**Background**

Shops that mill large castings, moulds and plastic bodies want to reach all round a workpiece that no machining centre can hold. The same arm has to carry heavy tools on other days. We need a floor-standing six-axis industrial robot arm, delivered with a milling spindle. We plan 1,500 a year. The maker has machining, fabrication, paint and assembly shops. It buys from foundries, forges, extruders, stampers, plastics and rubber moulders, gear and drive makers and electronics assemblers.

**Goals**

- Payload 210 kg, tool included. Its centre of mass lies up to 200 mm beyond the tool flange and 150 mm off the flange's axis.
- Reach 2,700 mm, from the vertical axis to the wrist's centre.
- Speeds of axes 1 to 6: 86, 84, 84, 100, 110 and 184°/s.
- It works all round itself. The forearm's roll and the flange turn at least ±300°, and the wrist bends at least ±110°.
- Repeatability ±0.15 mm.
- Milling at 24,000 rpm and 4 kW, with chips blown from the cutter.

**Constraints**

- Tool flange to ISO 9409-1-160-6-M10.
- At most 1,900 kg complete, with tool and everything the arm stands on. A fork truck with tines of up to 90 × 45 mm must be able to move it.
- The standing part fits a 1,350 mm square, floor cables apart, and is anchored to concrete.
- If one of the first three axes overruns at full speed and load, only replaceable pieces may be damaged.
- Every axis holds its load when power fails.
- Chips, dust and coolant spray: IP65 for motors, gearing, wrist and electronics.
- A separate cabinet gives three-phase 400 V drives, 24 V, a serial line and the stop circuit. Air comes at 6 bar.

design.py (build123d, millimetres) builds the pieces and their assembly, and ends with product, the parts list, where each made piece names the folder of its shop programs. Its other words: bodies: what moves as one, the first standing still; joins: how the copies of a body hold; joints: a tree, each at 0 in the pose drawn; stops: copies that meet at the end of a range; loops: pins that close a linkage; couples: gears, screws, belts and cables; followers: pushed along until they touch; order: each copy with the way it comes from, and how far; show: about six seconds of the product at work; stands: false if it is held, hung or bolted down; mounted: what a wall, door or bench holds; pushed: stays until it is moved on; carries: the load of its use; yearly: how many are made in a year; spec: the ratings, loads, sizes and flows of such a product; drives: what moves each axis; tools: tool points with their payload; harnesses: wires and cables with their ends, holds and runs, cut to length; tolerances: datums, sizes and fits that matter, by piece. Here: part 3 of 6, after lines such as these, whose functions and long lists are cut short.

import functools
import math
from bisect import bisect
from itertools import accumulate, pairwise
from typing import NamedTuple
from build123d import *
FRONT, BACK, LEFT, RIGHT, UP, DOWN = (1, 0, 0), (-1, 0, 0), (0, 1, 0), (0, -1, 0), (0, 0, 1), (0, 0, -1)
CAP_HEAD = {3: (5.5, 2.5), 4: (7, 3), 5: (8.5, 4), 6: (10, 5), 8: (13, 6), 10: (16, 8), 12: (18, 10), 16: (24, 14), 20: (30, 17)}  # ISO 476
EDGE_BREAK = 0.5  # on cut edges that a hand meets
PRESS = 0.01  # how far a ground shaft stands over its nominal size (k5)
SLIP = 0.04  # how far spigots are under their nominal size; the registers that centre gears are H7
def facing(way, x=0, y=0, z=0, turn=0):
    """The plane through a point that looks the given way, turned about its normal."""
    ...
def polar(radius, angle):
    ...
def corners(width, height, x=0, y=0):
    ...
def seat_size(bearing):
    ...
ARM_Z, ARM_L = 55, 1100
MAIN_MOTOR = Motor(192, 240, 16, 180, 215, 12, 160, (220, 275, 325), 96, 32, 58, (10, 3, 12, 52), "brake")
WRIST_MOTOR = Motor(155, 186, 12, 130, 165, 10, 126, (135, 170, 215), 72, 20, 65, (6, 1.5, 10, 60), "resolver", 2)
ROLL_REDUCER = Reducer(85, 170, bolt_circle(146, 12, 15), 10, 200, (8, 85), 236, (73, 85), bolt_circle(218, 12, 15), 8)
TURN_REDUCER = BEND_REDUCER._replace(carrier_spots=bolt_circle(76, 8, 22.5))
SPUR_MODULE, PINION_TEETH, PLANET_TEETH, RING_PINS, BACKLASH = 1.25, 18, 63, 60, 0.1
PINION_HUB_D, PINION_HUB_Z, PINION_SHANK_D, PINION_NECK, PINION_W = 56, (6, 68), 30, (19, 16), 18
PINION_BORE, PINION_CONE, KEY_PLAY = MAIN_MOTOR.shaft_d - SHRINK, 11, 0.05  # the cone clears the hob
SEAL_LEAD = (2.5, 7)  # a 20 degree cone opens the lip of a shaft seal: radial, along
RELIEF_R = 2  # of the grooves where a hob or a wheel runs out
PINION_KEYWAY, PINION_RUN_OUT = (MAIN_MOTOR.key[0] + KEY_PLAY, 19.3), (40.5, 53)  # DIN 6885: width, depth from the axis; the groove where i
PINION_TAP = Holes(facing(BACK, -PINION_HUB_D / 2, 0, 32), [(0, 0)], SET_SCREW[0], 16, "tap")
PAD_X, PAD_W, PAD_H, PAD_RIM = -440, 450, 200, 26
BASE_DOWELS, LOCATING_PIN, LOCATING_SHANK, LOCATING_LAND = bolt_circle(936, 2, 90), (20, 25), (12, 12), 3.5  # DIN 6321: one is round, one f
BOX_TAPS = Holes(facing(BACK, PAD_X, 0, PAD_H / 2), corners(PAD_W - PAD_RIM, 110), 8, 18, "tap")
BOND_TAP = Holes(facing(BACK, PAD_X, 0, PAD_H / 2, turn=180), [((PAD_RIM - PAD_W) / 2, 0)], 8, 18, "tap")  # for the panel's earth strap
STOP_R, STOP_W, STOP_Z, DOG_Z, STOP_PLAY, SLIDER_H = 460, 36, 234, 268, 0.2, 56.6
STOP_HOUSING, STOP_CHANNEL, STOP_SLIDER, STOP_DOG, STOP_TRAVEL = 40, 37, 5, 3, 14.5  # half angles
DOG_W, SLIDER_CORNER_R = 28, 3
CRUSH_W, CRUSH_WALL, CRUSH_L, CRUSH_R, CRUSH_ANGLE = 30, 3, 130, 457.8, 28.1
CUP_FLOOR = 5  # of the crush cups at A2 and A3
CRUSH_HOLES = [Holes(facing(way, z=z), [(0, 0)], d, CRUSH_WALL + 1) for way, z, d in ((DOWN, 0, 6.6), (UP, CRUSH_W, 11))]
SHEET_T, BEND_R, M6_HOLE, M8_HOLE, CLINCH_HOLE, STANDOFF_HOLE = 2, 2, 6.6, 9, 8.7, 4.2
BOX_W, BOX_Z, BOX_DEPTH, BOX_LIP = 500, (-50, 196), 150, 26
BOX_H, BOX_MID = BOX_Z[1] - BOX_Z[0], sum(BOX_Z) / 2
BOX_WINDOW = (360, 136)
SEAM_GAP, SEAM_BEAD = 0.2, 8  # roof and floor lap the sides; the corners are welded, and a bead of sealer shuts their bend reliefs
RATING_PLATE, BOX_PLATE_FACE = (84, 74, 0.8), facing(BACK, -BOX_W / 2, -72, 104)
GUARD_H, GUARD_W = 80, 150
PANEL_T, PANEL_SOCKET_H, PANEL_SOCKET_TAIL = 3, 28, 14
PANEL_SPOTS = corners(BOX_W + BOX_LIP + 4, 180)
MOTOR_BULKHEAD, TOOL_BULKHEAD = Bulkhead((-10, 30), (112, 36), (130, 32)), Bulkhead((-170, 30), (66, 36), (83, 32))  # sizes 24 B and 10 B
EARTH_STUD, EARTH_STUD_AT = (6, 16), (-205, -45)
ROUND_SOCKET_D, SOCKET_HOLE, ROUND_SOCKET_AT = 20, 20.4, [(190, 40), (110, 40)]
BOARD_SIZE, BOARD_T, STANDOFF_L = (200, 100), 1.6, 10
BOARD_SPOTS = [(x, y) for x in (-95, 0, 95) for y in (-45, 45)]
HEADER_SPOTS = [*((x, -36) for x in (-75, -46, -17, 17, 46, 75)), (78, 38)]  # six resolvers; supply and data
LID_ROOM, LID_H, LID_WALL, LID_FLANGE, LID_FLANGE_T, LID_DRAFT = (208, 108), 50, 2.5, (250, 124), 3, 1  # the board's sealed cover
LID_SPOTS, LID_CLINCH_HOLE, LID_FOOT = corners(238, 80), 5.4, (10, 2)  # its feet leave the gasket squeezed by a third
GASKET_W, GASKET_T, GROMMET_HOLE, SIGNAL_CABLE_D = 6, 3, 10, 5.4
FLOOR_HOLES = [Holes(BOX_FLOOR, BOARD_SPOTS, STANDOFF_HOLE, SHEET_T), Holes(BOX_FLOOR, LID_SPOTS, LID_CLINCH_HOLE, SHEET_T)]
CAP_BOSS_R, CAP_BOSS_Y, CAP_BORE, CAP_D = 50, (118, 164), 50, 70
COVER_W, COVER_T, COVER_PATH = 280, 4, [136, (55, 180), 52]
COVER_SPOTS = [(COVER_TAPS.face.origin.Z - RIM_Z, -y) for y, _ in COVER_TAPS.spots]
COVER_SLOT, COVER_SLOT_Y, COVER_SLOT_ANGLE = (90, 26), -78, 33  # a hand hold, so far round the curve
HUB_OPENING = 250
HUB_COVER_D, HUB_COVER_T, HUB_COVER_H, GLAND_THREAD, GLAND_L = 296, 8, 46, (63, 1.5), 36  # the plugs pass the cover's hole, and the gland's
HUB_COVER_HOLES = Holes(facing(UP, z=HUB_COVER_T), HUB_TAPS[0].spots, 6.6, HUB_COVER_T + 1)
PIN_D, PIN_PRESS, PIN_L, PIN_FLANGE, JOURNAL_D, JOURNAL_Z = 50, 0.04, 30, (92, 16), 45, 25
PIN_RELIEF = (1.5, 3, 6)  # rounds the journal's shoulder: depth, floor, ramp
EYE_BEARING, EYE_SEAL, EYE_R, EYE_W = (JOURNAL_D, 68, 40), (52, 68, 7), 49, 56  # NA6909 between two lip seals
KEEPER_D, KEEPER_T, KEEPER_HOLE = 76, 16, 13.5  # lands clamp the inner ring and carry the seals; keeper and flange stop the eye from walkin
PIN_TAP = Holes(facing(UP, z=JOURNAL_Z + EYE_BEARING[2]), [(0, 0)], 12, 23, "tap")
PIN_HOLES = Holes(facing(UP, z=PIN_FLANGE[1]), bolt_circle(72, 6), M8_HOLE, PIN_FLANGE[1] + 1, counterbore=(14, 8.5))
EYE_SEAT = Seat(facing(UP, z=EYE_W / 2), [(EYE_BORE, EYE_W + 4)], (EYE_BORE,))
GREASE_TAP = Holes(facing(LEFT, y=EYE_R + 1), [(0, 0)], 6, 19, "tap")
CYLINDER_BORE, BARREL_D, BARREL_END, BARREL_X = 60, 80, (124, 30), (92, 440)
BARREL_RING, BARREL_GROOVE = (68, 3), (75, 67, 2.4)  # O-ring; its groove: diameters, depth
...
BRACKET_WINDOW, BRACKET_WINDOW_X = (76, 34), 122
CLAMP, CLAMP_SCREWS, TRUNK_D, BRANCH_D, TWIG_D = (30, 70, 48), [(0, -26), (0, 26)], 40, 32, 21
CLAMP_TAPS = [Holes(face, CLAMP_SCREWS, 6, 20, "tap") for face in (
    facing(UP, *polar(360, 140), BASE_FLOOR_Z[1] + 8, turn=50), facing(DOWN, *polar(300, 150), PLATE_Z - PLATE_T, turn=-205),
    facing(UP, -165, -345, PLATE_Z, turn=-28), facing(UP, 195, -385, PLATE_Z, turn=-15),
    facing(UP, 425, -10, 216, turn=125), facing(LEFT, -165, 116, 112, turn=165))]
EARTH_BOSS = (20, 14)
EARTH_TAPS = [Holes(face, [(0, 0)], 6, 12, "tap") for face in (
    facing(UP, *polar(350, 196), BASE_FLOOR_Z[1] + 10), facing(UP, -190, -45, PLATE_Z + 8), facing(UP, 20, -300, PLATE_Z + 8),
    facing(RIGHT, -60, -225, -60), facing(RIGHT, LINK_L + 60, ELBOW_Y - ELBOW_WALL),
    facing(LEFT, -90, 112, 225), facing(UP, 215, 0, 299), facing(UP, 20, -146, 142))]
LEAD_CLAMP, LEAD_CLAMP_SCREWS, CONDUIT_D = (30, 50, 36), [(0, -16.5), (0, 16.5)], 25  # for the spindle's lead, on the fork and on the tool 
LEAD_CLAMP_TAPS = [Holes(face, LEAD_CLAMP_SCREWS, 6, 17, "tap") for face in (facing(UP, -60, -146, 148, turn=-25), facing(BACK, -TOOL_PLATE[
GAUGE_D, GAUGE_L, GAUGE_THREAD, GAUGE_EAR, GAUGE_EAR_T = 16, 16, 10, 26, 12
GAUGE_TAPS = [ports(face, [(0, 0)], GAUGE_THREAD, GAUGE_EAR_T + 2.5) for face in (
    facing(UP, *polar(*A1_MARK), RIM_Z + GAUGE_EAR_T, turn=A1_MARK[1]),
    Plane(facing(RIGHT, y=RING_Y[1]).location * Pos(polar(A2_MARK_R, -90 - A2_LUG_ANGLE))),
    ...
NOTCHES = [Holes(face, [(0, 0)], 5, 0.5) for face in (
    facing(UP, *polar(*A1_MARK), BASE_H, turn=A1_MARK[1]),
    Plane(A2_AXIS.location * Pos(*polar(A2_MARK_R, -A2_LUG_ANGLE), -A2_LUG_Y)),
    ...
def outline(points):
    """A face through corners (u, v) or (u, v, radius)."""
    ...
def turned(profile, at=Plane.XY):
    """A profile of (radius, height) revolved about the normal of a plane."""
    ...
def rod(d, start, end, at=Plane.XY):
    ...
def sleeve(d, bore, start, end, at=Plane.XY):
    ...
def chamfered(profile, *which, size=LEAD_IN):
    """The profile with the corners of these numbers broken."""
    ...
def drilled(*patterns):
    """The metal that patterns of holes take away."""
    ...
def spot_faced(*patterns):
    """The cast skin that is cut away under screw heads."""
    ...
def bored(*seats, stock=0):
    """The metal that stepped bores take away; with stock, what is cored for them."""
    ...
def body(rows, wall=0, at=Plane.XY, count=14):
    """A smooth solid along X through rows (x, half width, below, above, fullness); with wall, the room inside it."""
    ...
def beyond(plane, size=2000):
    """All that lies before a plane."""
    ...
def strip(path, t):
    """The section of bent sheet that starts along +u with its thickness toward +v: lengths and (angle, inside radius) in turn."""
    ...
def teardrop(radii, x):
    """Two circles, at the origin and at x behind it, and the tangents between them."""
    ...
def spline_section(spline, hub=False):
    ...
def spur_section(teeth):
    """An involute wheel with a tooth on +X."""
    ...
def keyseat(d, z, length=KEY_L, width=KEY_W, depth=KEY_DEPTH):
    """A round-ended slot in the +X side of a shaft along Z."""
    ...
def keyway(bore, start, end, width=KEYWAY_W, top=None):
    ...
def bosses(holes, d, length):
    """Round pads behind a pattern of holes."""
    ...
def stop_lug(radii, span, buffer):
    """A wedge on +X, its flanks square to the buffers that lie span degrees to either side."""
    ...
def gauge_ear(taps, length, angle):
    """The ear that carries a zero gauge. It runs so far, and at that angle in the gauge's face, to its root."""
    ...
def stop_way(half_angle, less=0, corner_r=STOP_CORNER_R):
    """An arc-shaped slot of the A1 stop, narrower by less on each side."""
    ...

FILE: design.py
def make_arm_housing(stock=0):
    along, elbow, nose = Plane.XY.offset(ARM_Z), facing(LEFT, turn=90), ARM_FRONT_SEAT.face
    collar_r, collar_z = ARM_COLLAR[0], -ARM_FLANGE_T - ARM_COLLAR[1]
    with BuildPart() as room:
        add(body(ARM_ROWS, ARM_WALL, along))
        add([beyond(facing(BACK, ARM_REAR + ARM_END_WALL)), beyond(nose.offset(-ARM_FLANGE_T))], mode=Mode.SUBTRACT)
        add(turned([(0, -200), (ARM_BOSS[0][0], -200), *ARM_BOSS, (0, ARM_BOSS[1][1])], elbow), mode=Mode.SUBTRACT)
        add(turned([(0, 200), (124, 200), (124, A3_MOTOR_Y - 36), (0, A3_MOTOR_Y - 36)], elbow), mode=Mode.SUBTRACT)
        with BuildSketch(BRIDGE_SEAT.face):  # the bridge that carries the roll tube's bearing
            Rectangle(300, 96)
            Circle(RETAINER[1] / 2 + 5)
        extrude(amount=-24, mode=Mode.SUBTRACT)
        add(rod(RETAINER[1], -1, stock, BRIDGE_SEAT.face), mode=Mode.SUBTRACT)
    with BuildPart() as arm:
        add(body(ARM_ROWS, at=along))
        with BuildSketch(facing(BACK, ARM_REAR - stock, 0, ARM_Z)):
            RectangleRounded(*MOTOR_PAD, 36)
        extrude(amount=-10 - stock)
        add([rod(2 * ARM_FLANGE_R, -ARM_FLANGE_T - stock, stock, nose),
             turned([(0, collar_z - ARM_COLLAR[2]), (ARM_ROWS[-1][1] - 4, collar_z - ARM_COLLAR[2]), (collar_r, collar_z), (collar_r, -1), (0, -1)], nose)])
        add(turned([(0, ARM_DISC_Y), (ARM_DISC_R, ARM_DISC_Y), (ARM_DISC_R, ARM_DISC_Y + 24, 10), (184, ARM_DISC_Y + 30, 20), (178, -40), (0, -40)], elbow))
        extrude(ARM_SEAT.face * (Rot(0, 0, A3_LUG_ANGLE) * stop_lug(A3_LUG_R, A3_LUG_SPAN, A3_BUFFER)), ARM_DISC_Y - A3_LUG_Y, dir=RIGHT)
        with BuildSketch(A3_MOTOR_SEAT.face.offset(stock)):
            RectangleRounded(MAIN_MOTOR.flange + 12, MAIN_MOTOR.flange + 12, 28)
        extrude(amount=-40)
        for taps in CLAMP_TAPS[4:]:
            with BuildSketch(taps.face):
                RectangleRounded(CLAMP[0] + 8, CLAMP[1] + 8, 8)
            extrude(amount=-36)
        add([*bosses(VALVE_PLATE_TAPS, 26, 40), *bosses(MAST_TAP, 34, 32), *(boss for taps in HOOD_TAPS for boss in bosses(taps, 22, 26))])
        with BuildSketch(ANGLE_TAPS.face):
            with Locations((ANGLE_PATH[0] / 2, 0)):
                RectangleRounded(ANGLE_PATH[0] + 8, ANGLE_W + 8, 6)
        extrude(amount=-34)
        with BuildSketch(SIGHT_FACE):
            SlotOverall(*(size + 3 * SIGHT_RIM for size in SIGHT_SLOT))
        extrude(amount=-ARM_WALL)
        add(room.part, mode=Mode.SUBTRACT)
        add([boss for taps in EARTH_TAPS[5:7] for boss in bosses(taps, EARTH_BOSS[0], EARTH_BOSS[1] + 8)])
        with BuildSketch(SIGHT_FACE):
            SlotOverall(*SIGHT_SLOT)
        extrude(amount=-2 * ARM_WALL, mode=Mode.SUBTRACT)
        with BuildSketch(ARM_BREATHERS.face):
            with Locations(ARM_BREATHERS.spots):
                Circle(BREATHER_RECESS[0] / 2)
        extrude(amount=BREATHER_RECESS[1] + stock, mode=Mode.SUBTRACT)
        add(bored(ARM_SEAT, A3_MOTOR_SEAT, BRIDGE_SEAT, ARM_FRONT_SEAT, *WRIST_MOTOR_SEATS, stock=stock), mode=Mode.SUBTRACT)
        if not stock:
            add(drilled(ARM_CASE_TAPS, *A3_BUFFER_TAPS, A3_MOTOR_TAPS, ARM_FRONT_HOLES, ARM_FRONT_TAPS, ARM_DOWEL, VALVE_PLATE_TAPS, MAST_TAP, ANGLE_TAPS, *EARTH_TAPS[5:7],
                        *WRIST_MOTOR_TAPS, *HOOD_TAPS, *CLAMP_TAPS[4:], *ARM_CORE_VENTS, ARM_BREATHERS, RETAINER_TAPS, NOTCHES[2]), mode=Mode.SUBTRACT)
    return arm.part


def wrist_housing_profile():
    spigot_r, room_r, seat_r = (WRIST_SPIGOT[0] - SLIP) / 2, ROLL_REDUCER.flange_d / 2 + 1, ROLL_REDUCER.case_d / 2
    return chamfered([(room_r, -WRIST_SPIGOT[1]), (spigot_r, -WRIST_SPIGOT[1]), (spigot_r, 0), (ARM_FLANGE_R, 0), (ARM_FLANGE_R, ARM_FLANGE_T), (ARM_COLLAR[0], ARM_FLANGE_T, 2), (HOUSING_NOSE_R, 60),
                      (HOUSING_NOSE_R, HOUSING_L), (seat_r, HOUSING_L), (seat_r, HOUSING_STEP), (room_r, HOUSING_STEP)], 1, 3, 4, 7, 9)


def make_wrist_housing():
    with BuildPart() as housing:
        revolve(Plane.XZ * outline(wrist_housing_profile()), Axis.Z)
        add(drilled(HOUSING_TAPS, HOUSING_HOLES, HOUSING_DOWEL, HOUSING_CASE_TAPS, NOTCHES[3]), mode=Mode.SUBTRACT)
    return housing.part

def make_fork(stock=0):
    trunk = body(FORK_ROWS, count=16)
    end = trunk.faces().sort_by(Axis.X)[-1].split(Plane.XY)
    with BuildPart() as fork:
        add(trunk)
        revolve(end, Axis.Y, 180)
        add(rod(2 * HOUSING_NOSE_R - 8, -10, stock, FORK_REAR_SEAT.face))
        add([boss for taps in FORK_OIL_TAPS for boss in bosses(taps, 32, 16)])
        with BuildSketch(LEAD_CLAMP_TAPS[0].face):
            RectangleRounded(LEAD_CLAMP[0] + 6, LEAD_CLAMP[1] + 4, 6)
        extrude(amount=-22)
        with BuildSketch(GAUGE_TAPS[3].face):  # the root of the A4 gauge's ear
            with Locations((32, 0)):
                Rectangle(20, GAUGE_EAR)
        extrude(amount=-22)
        extrude(Plane.XZ * outline(THROAT), FORK_GAP, both=True, mode=Mode.SUBTRACT)
        add([boss for taps in A5_BUFFER_TAPS for boss in bosses(taps, A5_BUFFER[0] + 2, 34)])
        add([rod(A5_BUFFER[0] + 10, 0, A5_BUFFER[1], taps.face) for taps in A5_BUFFER_TAPS], mode=Mode.SUBTRACT)
        add([*bosses(EARTH_TAPS[7], *EARTH_BOSS), gauge_ear(GAUGE_TAPS[3], 30, 0), gauge_ear(GAUGE_TAPS[4], 24, 90)])
        for taps, apex in zip(WRIST_COVER_TAPS, (BEND_APEX, TURN_APEX)):  # the cheeks' faces and belt pockets
            add(beyond(taps.face.offset(stock)), mode=Mode.SUBTRACT)
            extrude(taps.face.offset(stock) * teardrop(CHEEK_POCKET, apex), CARTRIDGE_Z[1] - FORK_SIDE - stock, mode=Mode.SUBTRACT)
            if stock:
                add([Pos(x, 0) * rod(2 * r - 4, 0, stock, taps.face.offset(CARTRIDGE_Z[1] - FORK_SIDE)) for x, r in zip((0, apex), CHEEK_POCKET)])
            extrude(taps.face.offset(CHEEK_ROOM_Y[0] - FORK_SIDE) * teardrop(*CHEEK_ROOM), CHEEK_ROOM_Y[1] - CHEEK_ROOM_Y[0], mode=Mode.SUBTRACT)
        add([boss for taps in IDLER_TAPS for boss in bosses(taps._replace(face=taps.face.offset(stock)), IDLER_BOSS_D, IDLER_Y - CARTRIDGE_Z[1] + stock + 1)])
        add(rod(FORK_CASE_BOSS[0], -FORK_CASE_BOSS[1], -1, FORK_CASE_TAPS.face))
        with BuildPart(mode=Mode.SUBTRACT):  # the room of the mitre gears
            extrude(Plane.XZ * outline(GEAR_ROOM), GEAR_ROOM_W / 2, both=True)
            add([rod(58, -40, 0, NOSE_SEAT.face), rod(172, -48, 0, FORK_REAR_SEAT.face)], mode=Mode.SUBTRACT)
        add(bored(FORK_REAR_SEAT, NOSE_SEAT, FORK_REDUCER_SEAT, *CARTRIDGE_SEATS[1:], stock=stock), mode=Mode.SUBTRACT)
        if not stock:
            add(drilled(FORK_CARRIER_TAPS, FORK_CASE_TAPS, *CHEEK_CORE_VENTS, *CARTRIDGE_TAPS, *WRIST_COVER_TAPS, *IDLER_TAPS, *FORK_OIL_TAPS,
                        *A5_BUFFER_TAPS, LEAD_CLAMP_TAPS[0], EARTH_TAPS[7], *GAUGE_TAPS[3:5]), mode=Mode.SUBTRACT)
    return fork.part


def make_wrist_cover(stock=0):
    with BuildPart() as cover:
        loft([teardrop(WRIST_COVER_R, BEND_APEX), Pos(0, 0, WRIST_COVER_T) * teardrop([r - 1 for r in WRIST_COVER_R], BEND_APEX)])
        for radius, height in WRIST_COVER_BOSSES:
            add(turned([(0, 1), (radius + 2, 1), (radius - 2, height, 3), (0, height)]))
        if stock:
            loft([Pos(0, 0, -stock) * teardrop([r + 0.4 for r in WRIST_COVER_R], BEND_APEX), teardrop(WRIST_COVER_R, BEND_APEX)])
        if not stock:
            add(drilled(WRIST_COVER_HOLES, WRIST_COVER_PORT), mode=Mode.SUBTRACT)
            add(spot_faced(COVER_SPOT_FACES, PORT_SPOT_FACE), mode=Mode.SUBTRACT)
    return cover.part


def make_swing_head(stock=0):
    bend, turn = facing(LEFT, turn=180), facing(FRONT, turn=90)
    with BuildPart() as head:
        add(turned([(0, HEAD_Y[0] - stock), (HEAD_HUB_R - 12, HEAD_Y[0] - stock), (HEAD_HUB_R - 12, HEAD_Y[0] + 4), (HEAD_HUB_R, HEAD_Y[0] + 24, 20),
                    (HEAD_HUB_R, HEAD_Y[1] + stock), (0, HEAD_Y[1] + stock)], bend))
        add(turned([(0, 20), (66, 20), (HEAD_NOSE_R, 114, 40), (HEAD_NOSE_R, HEAD_NOSE_X + stock), (0, HEAD_NOSE_X + stock)], turn))
        add([*bosses(GAUGE_TAPS[5], 20, 6), *(boss for taps in HEAD_OIL_TAPS for boss in bosses(taps, 32, 16))])
        add(rod(2 * (HEAD_HUB_R + 1) - stock, HEAD_Y[1] + stock, 200, bend), mode=Mode.SUBTRACT)  # room for the bend reducer
        with BuildPart(mode=Mode.SUBTRACT):  # the room of the mitre gears
            add(turned([(0, 20), (54, 20), (89, 94, 6), (0, 94)], turn) - beyond(bend.offset(50)))
            add(turned([(0, HEAD_Y[0] + 25), (73, HEAD_Y[0] + 25, 12), (73, 51, 12), (0, 51)], bend))
            add(sleeve(150, 2 * HEAD_RING[0], HEAD_RING[1], HEAD_Y[1], bend), mode=Mode.SUBTRACT)
            add([rod(124, 86, 110, turn), rod(MITRE_TIP_D + 2, 0, 90, turn)])
        add(bored(HEAD_LEFT_SEAT, HEAD_RIGHT_SEAT, HEAD_NOSE_SEAT, stock=stock), mode=Mode.SUBTRACT)
        if not stock:
            add(drilled(HEAD_CARRIER_TAPS, HEAD_CASE_TAPS, *HEAD_OIL_TAPS, GAUGE_TAPS[5], NOTCHES[4]), mode=Mode.SUBTRACT)
    return head.part


def make_spindle_bracket(stock=0):
    (rear, front), (length, width, thickness) = BRACKET_X, BRACKET_FOOT
    axis, middle = facing(FRONT, z=SPINDLE_Z), sum(x for x, _ in BRACKET_HOLES.spots) / 4
    with BuildPart() as bracket:
        with BuildSketch(facing(UP, middle, 0, -stock)):
            RectangleRounded(length, width, 14)
        extrude(amount=thickness + stock)
        with BuildSketch(facing(UP, middle, 0, thickness)):
            RectangleRounded(length - 24, 116, 24)
        extrude(amount=SPINDLE_Z - thickness - 20)
        add(turned([(0, rear - stock), (BRACKET_R, rear - stock), (BRACKET_R, 140, 40), (62, 180, 30), (62, front, 10), (0, front)], axis))
        add(bosses(NOZZLE_TAP, 36, 22))
        add(turned([(0, rear + 28), (BRACKET_R - 14, rear + 28, 6), (BRACKET_R - 14, 134, 20), (46, 176), (46, front + 1), (0, front + 1)], axis), mode=Mode.SUBTRACT)
        with BuildSketch(facing(UP, middle, 0, -stock)):
            RectangleRounded(length - 52, 88, 12)
        extrude(amount=SPINDLE_Z, mode=Mode.SUBTRACT)
        with BuildSketch(facing(LEFT, BRACKET_WINDOW_X, 0, SPINDLE_Z)):
            SlotOverall(*BRACKET_WINDOW, rotation=90)
        extrude(amount=BRACKET_R + 1, both=True, mode=Mode.SUBTRACT)
        add(bored(BRACKET_SEAT, stock=stock), mode=Mode.SUBTRACT)
        with BuildSketch(BRACKET_SEAT.face.offset(stock)):
            RectangleRounded(*LEAD_NOTCH, 4, align=(Align.CENTER, Align.MAX))
        extrude(amount=-BRACKET_SEAT.steps[0][1] - stock, mode=Mode.SUBTRACT)
        if not stock:
            add(drilled(BRACKET_HOLES, BRACKET_DOWEL_HOLES, BRACKET_TAPS, NOZZLE_TAP), mode=Mode.SUBTRACT)
            add(spot_faced(BRACKET_SPOT_FACES), mode=Mode.SUBTRACT)
    return bracket.part


def hood_end(x, way):
    """The slanted plane of the hood's front or rear."""
    return Plane((x, 0, ARM_Z), LEFT, Vector(way).rotate(Axis.Y, HOOD_TILT))


def hood_form(wall=0):
    """The hood's outside, or with wall its inside, running on past the open end."""
    with BuildPart() as form:
        add(body(HOOD_ROWS, wall, Plane.XY.offset(ARM_Z), 2))
        add(beyond(hood_end(HOOD_REAR + wall, BACK)), mode=Mode.SUBTRACT)
        fillet(form.faces().filter_by(GeomType.PLANE).sort_by(Axis.X)[0].edges(), 16 - wall)
    return form.part


def hood_openings():
    """What lies before the rim: the open end, the notch for the harness and those for the elbow's disc and gauge."""
    notch = Solid.extrude(facing(LEFT, HOOD_NOTCH_X, 30, ARM_Z) * Face(Wire([Edge.make_ellipse(*HOOD_NOTCH, start_angle=105, end_angle=255)]).close()), (0, 200, 0))
    x, z = HOOD_NOTCH_X + polar(HOOD_NOTCH[0], 105)[0], polar(HOOD_NOTCH[1], 105)[1]
    mouth = Solid.extrude(facing(LEFT, 0, 30, ARM_Z) * outline([(x, -z), (0, -z - 36), (0, z + 36), (x, z)]), (0, 200, 0))
    return [beyond(hood_end(HOOD_FRONT, FRONT)), notch + mouth, rod(2 * ARM_DISC_R + 12, 30, 230, A3_AXIS), rod(2 * HOOD_ELBOW_R, 110, 230, A3_AXIS)]


def make_hood(holes=True):
    with BuildPart() as hood:
        add(hood_form())
        add(hood_form(HOOD_WALL), mode=Mode.SUBTRACT)
        for opening in hood_openings():
            add(opening, mode=Mode.SUBTRACT)
        if holes:
            add([rod(HOOD_HOLE, -5, 20, taps.face) for taps in HOOD_TAPS], mode=Mode.SUBTRACT)
    return hood.part


# ---- Sheet metal and the board ----
def make_connector_box():
    """A folded tray: x across, y up, z away from the base."""
    set_back, wall = SHEET_T + BEND_R, BOX_DEPTH - 2 * (SHEET_T + BEND_R)
    across, high, upward, outward = BOX_W / 2 - set_back, BOX_H / 2 - set_back, (90, BEND_R), (-90, BEND_R)
    side, roof = BOX_H / 2 - SHEET_T - SEAM_GAP, BOX_W / 2
    walls = [(0, across, high, side, [upward, wall, outward, BOX_LIP - BEND_R]), (180, across, high, side, [upward, wall, outward, BOX_LIP - BEND_R]),
             (90, high, across, roof, [upward, wall, outward]), (270, high, across, roof, [upward, wall + set_back])]
    with BuildPart() as box:
        with BuildSketch():
            Rectangle(2 * across, 2 * high)
            with Locations((0, PAD_H / 2 - BOX_MID)):
                RectangleRounded(*BOX_WINDOW, 20, mode=Mode.SUBTRACT)
                with Locations(BOX_TAPS.spots + BOND_TAP.spots):
                    Circle(M8_HOLE / 2, mode=Mode.SUBTRACT)
        extrude(amount=SHEET_T)
        for angle, start, root, half, path in walls:
            profile = Rot(0, 0, angle) * Pos(start, 0) * (Plane.XZ * strip(path, SHEET_T))
            extrude(profile, root - 1, both=True)
            extrude(profile.split(Plane.XY.offset(set_back + SHEET_T)), half, both=True)
        with BuildSketch(Plane.XY.offset(BOX_DEPTH)):
            with Locations((0, BOX_H / 2 + BEND_R)):
                add(outline(guard_outline()))
        extrude(amount=-SHEET_T)
        add([rod(CLINCH_HOLE, BOX_DEPTH - SHEET_T, BOX_DEPTH, facing(UP, *spot)) for spot in PANEL_SPOTS], mode=Mode.SUBTRACT)
        add([cutter for holes in FLOOR_HOLES for cutter in bosses(holes, holes.d, holes.depth)], mode=Mode.SUBTRACT)
    return box.part


def guard_outline():
    """The upturned lip that shields the plugs from the column."""
    foot, crest = BOX_W / 2, GUARD_W / 2
    return [(-foot, 0), (foot, 0), (foot, 12), (crest, GUARD_H, 120), (-crest, GUARD_H, 120), (-foot, 12)]


def panel_sketch():
    with BuildSketch() as panel:
        RectangleRounded(BOX_W + 2 * BOX_LIP, BOX_H, 8)
        with Locations(PANEL_SPOTS):
            Circle(3.5, mode=Mode.SUBTRACT)
        for bulkhead in (MOTOR_BULKHEAD, TOOL_BULKHEAD):
            with Locations(bulkhead.spot):
                RectangleRounded(*bulkhead.cut_out, 2, mode=Mode.SUBTRACT)
                with Locations(corners(*bulkhead.screws)):
                    Circle(2.25, mode=Mode.SUBTRACT)
        with Locations(EARTH_STUD_AT):
            Circle(EARTH_STUD[0] / 2, mode=Mode.SUBTRACT)
        with Locations(ROUND_SOCKET_AT):
            Circle(SOCKET_HOLE / 2, mode=Mode.SUBTRACT)
    return panel.sketch


def make_connector_panel():
    with BuildPart() as panel:
        extrude(panel_sketch(), PANEL_T)
    return panel.part


def make_cable_cover():
    """x runs up from the lower edge, z into the column."""
    outer_r = COVER_PATH[1][1] + COVER_T
    with BuildPart() as cover:
        extrude(Plane.XZ * strip(COVER_PATH, COVER_T), COVER_W / 2, both=True)
        with BuildSketch():
            with Locations(COVER_SPOTS):
                Circle(M8_HOLE / 2)
        extrude(amount=COVER_T, mode=Mode.SUBTRACT)
        with BuildSketch(Plane(Pos(COVER_PATH[0], COVER_SLOT_Y, outer_r) * Rot(0, -COVER_SLOT_ANGLE, 0) * Pos(0, 0, -outer_r))):
            SlotOverall(*COVER_SLOT, rotation=90)
        extrude(amount=2 * COVER_T, both=True, mode=Mode.SUBTRACT)
    return cover.part


def make_guard_strap():
    """x runs back along the accumulator, z away from it."""
    with BuildPart() as strap:
        extrude(Plane.XZ * strip(STRAP_PATH, STRAP_T), STRAP_W / 2, both=True)
        with BuildSketch():
            with Locations(STRAP_TAPS.spots):
                Circle(M8_HOLE / 2)
        extrude(amount=STRAP_T, mode=Mode.SUBTRACT)
    return strap.part


def make_socket_angle():
    """x runs forward along the foot."""
    with BuildPart() as angle:
        extrude(Plane.XZ * strip(ANGLE_PATH, ANGLE_T), ANGLE_W / 2, both=True)
        with BuildSketch():
            with Locations(ANGLE_TAPS.spots):
                Circle(M6_HOLE / 2)
        extrude(amount=ANGLE_T, mode=Mode.SUBTRACT)
        with BuildSketch(facing(FRONT, z=ANGLE_SOCKET_Z)):
            Circle(SOCKET_HOLE / 2)
        extrude(amount=2 * ANGLE_PATH[0], mode=Mode.SUBTRACT)
    return angle.part


def retainer_sketch():
    with BuildSketch() as retainer:
        Circle(RETAINER[1] / 2)
        Circle(RETAINER[0] / 2, mode=Mode.SUBTRACT)
        with Locations(RETAINER_TAPS.spots):
            Circle(3.3, mode=Mode.SUBTRACT)
    return retainer.sketch


def make_retainer():
    with BuildPart() as retainer:
        extrude(retainer_sketch(), RETAINER[2])
    return retainer.part


def valve_plate_sketch():
    with BuildSketch() as plate:
        RectangleRounded(*VALVE_PLATE, 12)
        with Locations(VALVE_PLATE_TAPS.spots):
            Circle(M8_HOLE / 2, mode=Mode.SUBTRACT)
    return plate.sketch


def make_valve_plate():
    with BuildPart() as plate:
        extrude(valve_plate_sketch(), VALVE_PLATE_T)
        add(drilled(VALVE_TAPS), mode=Mode.SUBTRACT)
    return plate.part


def tool_plate_sketch():
    with BuildSketch() as plate:
        RectangleRounded(*TOOL_PLATE, 45)
        Circle(ADAPTER_BORE / 2, mode=Mode.SUBTRACT)
    return plate.sketch


def make_tool_plate():
    with BuildPart() as plate:
        extrude(tool_plate_sketch(), TOOL_PLATE_T)
        chamfer(plate.edges().filter_by(Plane.XY), EDGE_BREAK)
        add(drilled(TOOL_PLATE_HOLES, TOOL_PLATE_TAPS, PLATE_DOWEL_HOLES, BRACKET_DOWELS, LEAD_CLAMP_TAPS[1]), mode=Mode.SUBTRACT)
    return plate.part


def make_resolver_board():
    with BuildPart() as board:
        with BuildSketch():
            Rectangle(*BOARD_SIZE)
            with Locations(BOARD_SPOTS):
                Circle(1.6, mode=Mode.SUBTRACT)
        extrude(amount=BOARD_T)
    return board.part


def lid_form(wall=0):
    """The room under the board's cover, or with wall its outside."""
    with BuildPart() as form:
        with BuildSketch(Plane.XY.offset(LID_FOOT[1])):
            RectangleRounded(LID_ROOM[0] + 2 * wall, LID_ROOM[1] + 2 * wall, 4 + wall)
        extrude(amount=LID_H + wall, taper=LID_DRAFT)
        fillet(form.faces().sort_by(Axis.Z)[-1].edges(), LID_WALL / 2 + wall)
    return form.part


def make_board_cover():
    with BuildPart() as cover:
        with BuildSketch(Plane.XY.offset(LID_FOOT[1])):
            RectangleRounded(*LID_FLANGE, 8)
        extrude(amount=LID_FLANGE_T)
        add([lid_form(LID_WALL), *(rod(LID_FOOT[0], 0, LID_FOOT[1], facing(UP, *spot)) for spot in LID_SPOTS)])
        flange_top = cover.faces().filter_by(Plane.XY).sort_by(Axis.Z)[-2]
        fillet(flange_top.inner_wires()[0].edges(), LID_WALL / 2)
        add(lid_form(), mode=Mode.SUBTRACT)
        with BuildSketch():
            for d, spots in ((4.5, LID_SPOTS), (GROMMET_HOLE, HEADER_SPOTS)):
                with Locations(spots):
                    Circle(d / 2)
        extrude(amount=2 * LID_H, mode=Mode.SUBTRACT)
    return cover.part


# ---- Turned and milled pieces. A profile runs from the lower end, up the outside and down the bore. ----
def make_stop_slider():
    with BuildPart() as slider:
        extrude(stop_way(STOP_SLIDER, STOP_PLAY, SLIDER_CORNER_R), SLIDER_H)
    return slider.part


def make_crush_tube():
    """It lies along y, on z = 0."""
    with BuildPart() as tube:
        with BuildSketch(facing(LEFT, z=CRUSH_W / 2)):
            Rectangle(CRUSH_W, CRUSH_W)
            Rectangle(CRUSH_W - 2 * CRUSH_WALL, CRUSH_W - 2 * CRUSH_WALL, mode=Mode.SUBTRACT)
        extrude(amount=CRUSH_L / 2, both=True)
        add(drilled(*CRUSH_HOLES), mode=Mode.SUBTRACT)
    return tube.part


def crush_cup_profile(buffer):
    """The chamfer of its mouth starts the first fold."""
    r, bore_r, hole_r, length = buffer.d / 2, buffer.bore / 2, (buffer.thread + 0.5) / 2, buffer.length - buffer.cap
    return chamfered([(hole_r, 0), (r, 0), (r, length), (bore_r, length), (bore_r, CUP_FLOOR), (hole_r, CUP_FLOOR)], 2)


def make_crush_cup(buffer):
    with BuildPart() as cup:
        revolve(Plane.XZ * outline(crush_cup_profile(buffer)), Axis.Z)
    return cup.part


def pinion_profile(teeth_z):
    """z from the motor's face; teeth_z is the middle of the teeth."""
    (start, end), hub_r, bore_r = PINION_HUB_Z, PINION_HUB_D / 2, PINION_BORE / 2
    tip_r, neck_r, first, last = SPUR_MODULE * (PINION_TEETH + 2) / 2, PINION_NECK[0] / 2, teeth_z - PINION_W / 2, teeth_z + PINION_W / 2
    shoulder = first - PINION_NECK[1]
    shank = [(PINION_SHANK_D / 2, shoulder - SEAL_LEAD[1]), (PINION_SHANK_D / 2 - SEAL_LEAD[0], shoulder), (neck_r, shoulder)] if shoulder > end + 10 else [(neck_r, end)]
    return chamfered([(bore_r, start), (hub_r, start), (hub_r, end - PINION_CONE), (PINION_SHANK_D / 2, end), *shank, (neck_r, first), (tip_r, first), (tip_r, last),
                      (0, last), (0, MAIN_MOTOR.shaft_l + 1), (bore_r, MAIN_MOTOR.shaft_l + 1)], 0, 1, len(shank) + 6)


def make_pinion(teeth_z):
    with BuildPart() as pinion:
        revolve(Plane.XZ * outline(pinion_profile(teeth_z)), Axis.Z)
        with BuildSketch(Plane.XY.offset(teeth_z - PINION_W / 2)):
            Circle(PINION_HUB_D / 2)
            add(spur_section(PINION_TEETH), mode=Mode.SUBTRACT)
        extrude(amount=PINION_W, mode=Mode.SUBTRACT)
        add(rod(*PINION_RUN_OUT, MAIN_MOTOR.shaft_l + 1), mode=Mode.SUBTRACT)
        add(keyway(PINION_BORE, 0, PINION_RUN_OUT[1], *PINION_KEYWAY), mode=Mode.SUBTRACT)
        add(drilled(PINION_TAP), mode=Mode.SUBTRACT)
    return pinion.part


def hub_cover_profile():
    spigot_r, rim_r, thread_r = (HUB_OPENING - 0.2) / 2, HUB_COVER_D / 2, GLAND_THREAD[0] / 2
    return chamfered([(spigot_r - 6, -4), (spigot_r, -4), (spigot_r, 0), (rim_r, 0), (rim_r, HUB_COVER_T), (spigot_r, HUB_COVER_T, 4), (thread_r + 22, HUB_COVER_H, 8),
                      (thread_r, HUB_COVER_H), (thread_r, HUB_COVER_H - 10), (thread_r + 24, HUB_COVER_H - 10), (spigot_r - 6, 2)], 1, 4, 7)


def make_hub_cover():
    with BuildPart() as cover:
        revolve(Plane.XZ * outline(hub_cover_profile()), Axis.Z)
        add(drilled(HUB_COVER_HOLES), mode=Mode.SUBTRACT)
    return cover.part


def pivot_pin_profile():
    shank_r, flange_r, land_r, journal_r, end = (PIN_D + PIN_PRESS) / 2, PIN_FLANGE[0] / 2, EYE_SEAL[0] / 2, JOURNAL_D / 2, PIN_TAP.face.origin.Z
    return chamfered([(0, -PIN_L), (shank_r, -PIN_L), (shank_r, 0), (flange_r, 0), (flange_r, PIN_FLANGE[1]), (land_r, PIN_FLANGE[1]), (land_r, JOURNAL_Z), (journal_r, JOURNAL_Z),
                      (journal_r, end), (0, end)], 1, 4, 6, 8)


def pivot_pin_relief():
    r, (depth, floor, ramp) = JOURNAL_D / 2, PIN_RELIEF
    return [(r + depth, JOURNAL_Z + floor + ramp), (r - depth, JOURNAL_Z + floor, RELIEF_R), (r - depth, JOURNAL_Z, RELIEF_R), (r + depth, JOURNAL_Z)]


def make_pivot_pin():
    with BuildPart() as pin:
        revolve(Plane.XZ * outline(pivot_pin_profile()), Axis.Z)
        add(turned(pivot_pin_relief()), mode=Mode.SUBTRACT)
        add(drilled(PIN_TAP, PIN_HOLES), mode=Mode.SUBTRACT)
    return pin.part


def keeper_profile():
    hole_r, land_r, land_l = KEEPER_HOLE / 2, EYE_SEAL[0] / 2, JOURNAL_Z - PIN_FLANGE[1]
    return chamfered([(hole_r, 0), (land_r, 0), (land_r, land_l), (KEEPER_D / 2, land_l), (KEEPER_D / 2, KEEPER_T), (hole_r, KEEPER_T)], 1, 4)


def make_keeper():
    with BuildPart() as keeper:
        revolve(Plane.XZ * outline(keeper_profile()), Axis.Z)
    return keeper.part


def barrel_profile():
    (start, end), bore_r, end_r = BARREL_X, CYLINDER_BORE / 2, BARREL_END[0] / 2
    flare = BARREL_END[1] + BARREL_END[0] - BARREL_D
    return chamfered([(bore_r + BARREL_LEAD[0], start), (end_r, start), (end_r, start + BARREL_END[1]), (BARREL_D / 2, start + flare, 10), (BARREL_D / 2, end - flare, 10),
                      (end_r, end - BARREL_END[1]), (end_r, end), (bore_r, end), (bore_r, start + BARREL_LEAD[1])], 1, 6, 7)


def make_barrel():
    with BuildPart() as barrel:
        revolve(Plane.XZ * outline(barrel_profile()), Axis.Z)
        add(drilled(*BARREL_TAPS), mode=Mode.SUBTRACT)
    return barrel.part


def eye_sketch(length, width):
    """An eye with a shank that ends at x = length."""
    with BuildSketch() as eye:
        Circle(EYE_R)
        with Locations((length / 2, 0)):
            Rectangle(abs(length), width)
        fillet(eye.vertices().filter_by(lambda v: abs(v.Y) > 1 and abs(v.X) < EYE_R), 20)
    return eye.sketch


def make_cylinder_foot(stock=0):
    with BuildPart() as foot:
        extrude(eye_sketch(BARREL_X[0] - 1, 70), EYE_BEARING[2] / 2 - 3, both=True)
        add([rod(2 * EYE_R - 6, -EYE_W / 2, EYE_W / 2 + stock), *bosses(GREASE_TAP, 14, 3)])
        add(turned([(0, -FOOT_FLANGE_T), (BARREL_END[0] / 2, -FOOT_FLANGE_T), (BARREL_END[0] / 2, stock), (0, stock)], FOOT_HOLES.face))
        add(bored(EYE_SEAT, stock=stock), mode=Mode.SUBTRACT)
        if not stock:
            add(drilled(FOOT_HOLES, BREATHER, GREASE_TAP), mode=Mode.SUBTRACT)
            add(spot_faced(FOOT_SPOT_FACES), mode=Mode.SUBTRACT)
    return foot.part

def make_cylinder_head():
    """Gland and manifold in one: the oil goes from the rod's side of the piston to both accumulators."""
    with BuildPart() as head:
        Box(HEAD_L, HEAD_W, HEAD_T, align=(Align.CENTER, Align.CENTER, Align.MIN))
        chamfer(head.edges(), EDGE_BREAK)
        add([*bored(HEAD_SEAT), sleeve(*BARREL_GROOVE[:2], 0, BARREL_GROOVE[2])], mode=Mode.SUBTRACT)
        add(bored(WIPER_SEAT), mode=Mode.SUBTRACT)
        for holes in (HEAD_HOLES, VESSEL_TAPS, *OIL_PORTS, *OIL_WAYS, FILL_PORTS, PRESSURE_PORT, *PORT_WAYS, STRAP_TAPS):
            add(drilled(holes), mode=Mode.SUBTRACT)
    return head.part


def piston_rod_profile():
    thread_r, relief_r = ROD_THREAD / 2, ROD_RELIEF[0] / 2
    end = [(ROD_D / 2, -ROD_LEAD[1]), (ROD_D / 2 - ROD_LEAD[0], 0), (relief_r, 0), (relief_r, ROD_RELIEF[1]), (thread_r, ROD_RELIEF[1]), (thread_r, ROD_THREAD_L - 2), (thread_r - 2, ROD_THREAD_L), (0, ROD_THREAD_L)]
    return [*((r, -z) for r, z in end[::-1]), *((r, ROD_L + z) for r, z in end)]


def make_piston_rod():
    with BuildPart() as piston_rod:
        revolve(Plane.XZ * outline(piston_rod_profile()), Axis.Z)
    return piston_rod.part


def piston_profile():
    r, groove_r, lands = (CYLINDER_BORE - 0.1) / 2, PISTON_GROOVE[0] / 2, ((PISTON_L - PISTON_GROOVE[1]) / 2, (PISTON_L + PISTON_GROOVE[1]) / 2)
    return chamfered([(0, 0), (r, 0), (r, lands[0]), (groove_r, lands[0]), (groove_r, lands[1]), (r, lands[1]), (r, PISTON_L), (0, PISTON_L)], 1, 6)


def make_piston():
    with BuildPart() as piston:
        revolve(Plane.XZ * outline(piston_profile()), Axis.Z)
        add(drilled(PISTON_TAP, PISTON_GRIP), mode=Mode.SUBTRACT)
    return piston.part


def make_rod_eye(stock=0):
    with BuildPart() as eye:
        extrude(eye_sketch(-ROD_EYE_L - stock, ROD_EYE_W), EYE_BEARING[2] / 2 - 1, both=True)
        add([rod(2 * EYE_R - 6, -EYE_W / 2, EYE_W / 2 + stock), *bosses(GREASE_TAP, 14, 3)])
        add(bored(EYE_SEAT, stock=stock), mode=Mode.SUBTRACT)
        if not stock:
            add(drilled(ROD_EYE_TAP, GREASE_TAP), mode=Mode.SUBTRACT)
    return eye.part


def pulley_radius(pulley):
    return pulley.teeth * BELT_PITCH / (2 * math.pi) - PITCH_LINE


def pulley_profile(pulley):
    r, bore_r, hub_r, rim_z, floor = pulley_radius(pulley), pulley.bore / 2, pulley.hub_d / 2, PULLEY_W + PULLEY_RIM[1], BEND_BEARING_Z + BEND_BEARING[2]
    pocket = [(bore_r, floor), (seat_size(BEND_BEARING) / 2, floor)] if pulley == ROLL_PULLEY else []
    return chamfered([(pocket[1][0] if pocket else bore_r, 0), (r, 0), (r, PULLEY_W), (r + PULLEY_RIM[0], PULLEY_W), (r + PULLEY_RIM[0], rim_z), (hub_r, rim_z),
                      (hub_r, pulley.length), (bore_r, pulley.length), *pocket], 0, 6)


def make_pulley(pulley):
    with BuildPart() as wheel:
        revolve(Plane.XZ * outline(pulley_profile(pulley)), Axis.Z)
        with BuildSketch():
            with PolarLocations(pulley_radius(pulley), pulley.teeth):
                SlotOverall(2 * GROOVE_DEPTH, GROOVE_W)
        extrude(amount=PULLEY_W, mode=Mode.SUBTRACT)
        add(keyway(pulley.bore, 0, pulley.length), mode=Mode.SUBTRACT)
        if pulley == WRIST_PULLEY:
            add(drilled(BELT_DISC_TAPS), mode=Mode.SUBTRACT)
        if pulley == ROLL_PULLEY:
            add(rod(CIRCLIP[1], BEND_BEARING_Z - CIRCLIP_GROOVE_W, BEND_BEARING_Z), mode=Mode.SUBTRACT)
    return wheel.part


def belt_disc_sketch():
    with BuildSketch() as disc:
        Circle(BELT_DISC[1] / 2)
        Circle(BELT_DISC[0] / 2, mode=Mode.SUBTRACT)
    return disc.sketch


def make_belt_disc():
    with BuildPart() as disc:
        extrude(belt_disc_sketch(), BELT_DISC[2])
        with Locations([(*spot, BELT_DISC[2]) for spot in BELT_DISC_TAPS.spots]):
            CounterSinkHole(M3_HOLE / 2, M3_SINK / 2, counter_sink_angle=90)
    return disc.part


def shaft_profile(shaft):
    (start, end), (first, last) = (shaft.steps[0][1], shaft.steps[-1][2]), shaft.leads
    outside = [(d / 2, z) for d, *ends in shaft.steps for z in ends]
    heights = sorted({start, end, *(z for _, *ends in shaft.sockets for z in ends)}, reverse=True)
    inside = [(next((d for d, _, top in shaft.sockets if top == high), shaft.bore) / 2, z) for high, low in pairwise(heights) for z in (high, low)]
    (start_r, _), *outside, (end_r, _) = outside
    return list(dict.fromkeys([(start_r - first, start), (start_r, start + LEAD_SLOPE * first), *outside, (end_r, end - LEAD_SLOPE * last), (end_r - last, end), *inside]))


def spline_relief(shaft):
    """The neck behind a spline, just under its roots."""
    (spline, free, end), (ramp, floor) = shaft.splined, HOB_RUN_OUT
    outer, r, onward = spline.d / 2 + 0.3, spline.d / 2 - TOOTH_DEPTHS[0] * spline.module - 0.1, math.copysign(1, end - free)
    return [(outer, end - onward), (r, end + onward * (ramp - 1), RELIEF_R), (r, end + onward * (ramp + floor - 1), RELIEF_R), (outer, end + onward * (2 * ramp + floor - 1))]


def make_shaft(shaft):
    """A drive tube or wrist shaft: turned, its keyseats milled, its spline hobbed and its seats ground."""
    with BuildPart() as piece:
        revolve(Plane.YZ * outline(shaft_profile(shaft)), Axis.Z)
        for seat in shaft.keyseats:
            add(keyseat(*seat), mode=Mode.SUBTRACT)
        if shaft.splined:
            spline, free, _ = shaft.splined
            revolve(Plane.YZ * outline(spline_relief(shaft)), Axis.Z, mode=Mode.SUBTRACT)
            with BuildSketch(Plane.XY.offset(free)):
                Circle(spline.d)
                add(spline_section(spline), mode=Mode.SUBTRACT)
            extrude(amount=spline_relief(shaft)[1][1] - free, mode=Mode.SUBTRACT)
        if shaft == TURN_TUBE:
            add(keyway(WRIST_MOTOR.shaft_d, *TURN_KEYWAY), mode=Mode.SUBTRACT)
    return piece.part


def journal_profile(journal):
    tube, seat_r, collar_r = journal.tube, (journal.d + PRESS) / 2, journal.collar_d / 2
    butt, lap_r = tube.steps[0][1], (tube.stock_d + LAP_PLAY) / 2
    return chamfered([(tube.bore / 2, journal.start), (seat_r, journal.start), (seat_r, butt - COLLAR_L), (collar_r, butt - COLLAR_L), (collar_r, butt + WELD_LAP),
                      (lap_r, butt + WELD_LAP), (lap_r, butt), (tube.bore / 2, butt)], 1)


def make_journal(journal):
    with BuildPart() as piece:
        revolve(Plane.YZ * outline(journal_profile(journal)), Axis.Z)
        add(keyseat(journal.d, journal.key_z), mode=Mode.SUBTRACT)
    return piece.part


def coupling_profile(coupling):
    """It laps over its tube, or where there is no room for that, into it."""
    tube, r, spline, end = coupling.tube, coupling.d / 2, coupling.spline, coupling.teeth_end
    butt, bore_r, throat_r = tube.steps[-1][2], spline.d / 2 - HUB_DEPTHS[0] * spline.module, spline.d / 2 + 0.2
    if coupling.d > tube.stock_d:
        lap_r, neck_r = (tube.stock_d + LAP_PLAY) / 2, spline.d / 2 + 0.5
        lap = [(bore_r, butt + COUPLING_NECK), (neck_r, butt + COUPLING_NECK), (neck_r, butt), (lap_r, butt), (lap_r, butt - WELD_LAP), (r, butt - WELD_LAP)]
    else:
        lap_r = (tube.bore - LAP_PLAY) / 2
        lap = [(bore_r, butt - WELD_LAP), (lap_r, butt - WELD_LAP), (lap_r, butt), (r, butt)]
    return chamfered([*lap, (r, end + FUNNEL[1]), (throat_r + FUNNEL[0], end + FUNNEL[1]), (throat_r, end + throat_r - bore_r), (bore_r, end)], 4)


def make_coupling(coupling):
    with BuildPart() as hub:
        revolve(Plane.XZ * outline(coupling_profile(coupling)), Axis.Z)
        extrude(spline_section(coupling.spline, hub=True), coupling.teeth_end + FUNNEL[1], dir=UP, mode=Mode.SUBTRACT)
    return hub.part


def cartridge_profile():
    (start, seat, end), r, bore_r, lip = CARTRIDGE_Z, (CARTRIDGE_D - SLIP) / 2, seat_size(SHAFT_BEARING) / 2, OUTER_BEARING_Z + SHAFT_BEARING[2] + SHIM[2]
    (low, high), groove_r, seal_r, floor = CARTRIDGE_GROOVE_Z, CARTRIDGE_RING[0] / 2, SHAFT_SEAL[1] / 2, end - SHAFT_SEAL[2]
    return chamfered([(bore_r, start), (r, start), (r, low), (groove_r, low), (groove_r, high), (r, high), (r, seat), (CARTRIDGE_FLANGE_D / 2, seat), (CARTRIDGE_FLANGE_D / 2, end),
                      (seal_r, end), (seal_r, floor), (CARTRIDGE_LIP_D / 2, floor), (CARTRIDGE_LIP_D / 2, lip), (bore_r, lip)], 0, 1, 8, 9)


def make_cartridge():
    with BuildPart() as cartridge:
        revolve(Plane.XZ * outline(cartridge_profile()), Axis.Z)
        add(drilled(CARTRIDGE_HOLES), mode=Mode.SUBTRACT)
    return cartridge.part


def spacer_profile():
    start, r = CARTRIDGE_Z[0] + SHAFT_BEARING[2], SHAFT_BEARING[1] / 2 - 0.1
    return chamfered([(SPACER_BORE / 2, start), (r, start), (r, OUTER_BEARING_Z), (SPACER_BORE / 2, OUTER_BEARING_Z)], 1, 2, size=0.5)


def make_spacer():
    with BuildPart() as spacer:
        revolve(Plane.XZ * outline(spacer_profile()), Axis.Z)
    return spacer.part


def tool_flange_profile():
    seat_r, (bore, depth) = TURN_REDUCER.carrier_d / 2, FLANGE_BORE
    return chamfered([(seat_r, -FLANGE_L - FLANGE_SKIRT), (FLANGE_NECK_D / 2, -FLANGE_L - FLANGE_SKIRT), (FLANGE_NECK_D / 2, -FLANGE_T, 1.2), (FLANGE_D / 2, -FLANGE_T), (FLANGE_D / 2, 0), (bore / 2, 0),
                      (bore / 2, -depth), (FLANGE_HOLE_D / 2, -depth), (FLANGE_HOLE_D / 2, -FLANGE_L), (seat_r, -FLANGE_L)], 0, 3, 4, 5)


def make_tool_flange():
    with BuildPart() as flange:
        revolve(Plane.XZ * outline(tool_flange_profile()), Axis.Z)
        add(drilled(FLANGE_TAPS, FLANGE_DOWEL, FLANGE_HOLES, NOTCHES[5]), mode=Mode.SUBTRACT)
    return flange.part


def adapter_profile():
    spigot_r, (foot_d, foot_l), r, bore_r = (FLANGE_BORE[0] - SLIP) / 2, ADAPTER_FOOT, ADAPTER_D / 2, ADAPTER_BORE / 2
    groove_d, first, last = ADAPTER_GROOVE
    return chamfered([(bore_r, -6), (spigot_r, -6), (spigot_r, 0), (foot_d / 2, 0), (foot_d / 2, first), (groove_d / 2, first), (groove_d / 2, last), (foot_d / 2, last),
                      (foot_d / 2, foot_l), (r, foot_l, 4), (r, ADAPTER_L), (bore_r, ADAPTER_L)], 1, 3, 4, 7, 8, 10)


def make_adapter():
    with BuildPart() as adapter:
        revolve(Plane.XZ * outline(adapter_profile()), Axis.Z)
        add(drilled(ADAPTER_HOLES, ADAPTER_TAPS, ADAPTER_DOWEL, PLATE_DOWELS, ADAPTER_PORT, TOOL_SOCKET_TAPS), mode=Mode.SUBTRACT)
        add(beyond(ADAPTER_PORT.face) & beyond(facing(UP, z=ADAPTER_FLAT_Z)), mode=Mode.SUBTRACT)
    return adapter.part


# ---- Bought pieces ----
def make_cap_screw(d, length):
    head, key = CAP_HEAD[d]
    with BuildPart() as screw:
        add(turned(chamfered([(0, -length), (d / 2, -length), (d / 2, 0), (head / 2, 0), (head / 2, d), (0, d)], 1, 4, size=min(0.6, d / 10))))
        with BuildSketch(Plane.XY.offset(d)):
            RegularPolygon(key / 2, 6, major_radius=False)
        extrude(amount=-0.55 * d, mode=Mode.SUBTRACT)
    return screw.part


def make_hexagon_screw(d, length, flats, height):
    with BuildPart() as screw:
        with BuildSketch():
            RegularPolygon(flats / 2, 6, major_radius=False)
        extrude(amount=height)
        add(turned(chamfered([(0, -length), (d / 2, -length), (d / 2, 0), (0, 0)], 1, size=0.6)))
    return screw.part


def make_round(profile):
    """A bought piece that is round all over."""
    with BuildPart() as piece:
        revolve(Plane.XZ * outline(profile), Axis.Z)
    return piece.part


def make_ring(bore, d, width):
    return make_round([(bore / 2, 0), (d / 2, 0), (d / 2, width), (bore / 2, width)])


def make_lip_seal(seat_d, running_d, width):
    """Lip and back as they stand before it is fitted."""
    lip = math.copysign(LIP_SQUEEZE, running_d - seat_d)
    seat, face = seat_d / 2 - lip / 8, running_d / 2
    return make_round([(seat, 0), (face - lip, 0), (face + lip, width / 4), (face + lip, width / 2), (face - lip, width), (seat, width)])


def make_dowel(d, length):
    return make_round(chamfered([(0, 0), (d / 2, 0), (d / 2, length), (0, length)], 1, 2, size=0.5))


def diamond(r, land):
    """The section of a flat-sided pin, which bears along x only."""
    return outline([(r, land / 2), (0, 0.75 * r), (-r, land / 2), (-r, -land / 2), (0, -0.75 * r), (r, -land / 2)])


def make_diamond_dowel(d, length):
    """Its lower half is round and pressed in; its upper half is f7 and bears along y only."""
    with BuildPart() as dowel:
        add(make_dowel(d, length))
        with BuildSketch(Plane.XY.offset(length / 2)):
            Circle(d)
            add(diamond(d / 2, DOWEL_LAND) & Circle((d - DOWEL_PLAY) / 2, mode=Mode.PRIVATE), rotation=90, mode=Mode.SUBTRACT)
        extrude(amount=length / 2, mode=Mode.SUBTRACT)
    return dowel.part


def make_locating_pin(flat_sided=False):
    """Its head is g6 and its shank n6."""
    (d, height), (shank_d, shank_l) = LOCATING_PIN, LOCATING_SHANK
    r, shank_r = d / 2 - PRESS, shank_d / 2 + PRESS
    with BuildPart() as pin:
        add(turned(chamfered([(0, -shank_l), (shank_r, -shank_l), (shank_r, 0), (r, 0), (r, height - 5), (r - 1.5, height), (0, height)], 1)))
        if flat_sided:
            extrude(diamond(r, LOCATING_LAND), height, both=True, mode=Mode.INTERSECT)
    return pin.part


def make_seam_bead():
    """It lies in a corner of the connector box, between +x and +y."""
    with BuildPart() as bead:
        extrude(Pos(0, 0, SHEET_T) * outline([(0, 0), (SEAM_BEAD, 0), (0, SEAM_BEAD)]), BOX_DEPTH - SHEET_T)
        fillet(bead.faces().sort_by(Axis.Z)[0].edges().sort_by(SortBy.LENGTH)[:2], BEND_R)
    return bead.part


def make_rating_plate():
    with BuildPart() as plate:
        with BuildSketch():
            RectangleRounded(*RATING_PLATE[:2], 3)
        extrude(amount=RATING_PLATE[2])
    return plate.part


def make_sight_plug():
    """Its shank as it stands before it is pushed in."""
    with BuildPart() as plug:
        for rim, height in ((SIGHT_RIM, 3), (0.25, -10)):
            with BuildSketch():
                SlotOverall(*(size + 2 * rim for size in SIGHT_SLOT))
            extrude(amount=height)
        fillet(plug.faces().sort_by(Axis.Z)[-1].edges(), 2)
    return plug.part


def make_vent_plug(d, length):
    return make_round(chamfered([(0, -length), (d / 2, -length), (d / 2, 0), (0, 0)], 1, size=0.5))


def make_sealing_cap(d, length):
    """A rubber-coated cup, as it stands before it is pushed in."""
    with BuildPart() as cap:
        add(make_vent_plug(d + 0.3, length))
        add(rod(d - 4, -length, -2), mode=Mode.SUBTRACT)
    return cap.part


def make_boss_cap():
    """Its ribs as they stand before it is pushed in."""
    r = CAP_BORE / 2
    ribs = [corner for z in (-14, -9, -4) for corner in ((r - 2, z), (r + 1, z + 2), (r + 1, z + 3), (r - 2, z + 3))]
    return make_round([(0, -14), *ribs, (r - 2, 0), (CAP_D / 2, 0), (CAP_D / 2, 10, 6), (0, 10)])


def make_sunk_screw(d, length, head):
    with BuildPart() as screw:
        add(turned([(0, -length), (d / 2, -length), (d / 2, (d - head) / 2), (head / 2, 0), (0, 0)]))
        with BuildSketch():
            RegularPolygon(d / 3, 6, major_radius=False)
        extrude(amount=-0.4 * d, mode=Mode.SUBTRACT)
    return screw.part


def make_headless_screw(d, length, point=None):
    """A plug or set screw with a hexagon socket; point: diameter and length of its dog point."""
    tip = [(point[0] / 2, -length), (point[0] / 2, point[1] - length), (d / 2, point[1] + 1 - length)] if point else [(d / 2 - 1, -length), (d / 2, 1 - length)]
    with BuildPart() as screw:
        add(turned([(0, -length), *tip, (d / 2, 0), (0, 0)]))
        with BuildSketch():
            RegularPolygon(d / 4, 6, major_radius=False)
        extrude(amount=-5, mode=Mode.SUBTRACT)
    return screw.part


def make_studded(thread, stud, d, length, edge):
    """A round body on a threaded stud."""
    return make_round([(0, -stud), (thread / 2, -stud), (thread / 2, 0), (d / 2, 0), (d / 2, length, edge), (0, length)])


def make_buffer(buffer):
    """The cap of a crush cup, its shank as it stands before it is pushed in."""
    return make_studded(buffer.bore + 0.4, buffer.cap - 2, buffer.d, buffer.cap, 3)


def make_o_ring(bore, cord):
    with BuildPart() as ring:
        Torus((bore + cord) / 2, cord / 2)
    return ring.part


def make_bearing_ring(size, inner):
    bore, d, width = size
    split, ridge = bore / 2 + 0.16 * (d - bore), 0.06 * (d - bore)
    gap = 0 if inner else 0.03
    track = [(split + gap, width), (split + gap, 0.7 * width + gap), (split + ridge + gap, 0.7 * width + gap), (split + ridge + gap, 0.3 * width - gap), (split + gap, 0.3 * width - gap), (split + gap, 0)]
    seat = bore / 2 if inner else d / 2
    return make_round(chamfered([(seat, 0), (seat, width), *track], 0, 1, size=0.5))


def make_key():
    """It lies along z with its underside on x = 0."""
    with BuildPart() as key:
        with BuildSketch(Plane((0, 0, 0), UP, FRONT)):
            SlotOverall(KEY_L, KEY_W)
        extrude(amount=KEY_H)
    return key.part


def mitre_flank(z, side, hand):
    """Three points, from root to face, of one flank of the tooth gap on +X: a spherical involute, wound along a spiral. The apex is the origin."""
    pitch_r, pitch = MITRE_MODULE * MITRE_TEETH / 2, math.radians(MITRE_CONES[1])
    base, middle = math.asin(math.sin(pitch) * math.cos(math.radians(20))), pitch_r / math.sin(pitch) - MITRE_FACE / 2

    def involute(cone):
        return math.acos(math.cos(cone) / math.cos(base)) / math.sin(base) - math.acos(math.tan(base) / math.tan(cone)) if cone > base else 0

    points = []
    for cone in (math.radians(angle) for angle in (*MITRE_CONES[:2], MITRE_CONES[2] + 0.6)):
        half = math.pi / (2 * MITRE_TEETH) + MITRE_BACKLASH / (4 * pitch_r) + involute(cone) - involute(pitch)
        twist = hand * math.tan(math.radians(MITRE_SPIRAL)) / math.sin(pitch) * math.log(z / math.cos(cone) / middle)
        points.append(Vector(*polar(z * math.tan(cone), math.degrees(twist + side * half)), z))
    return points
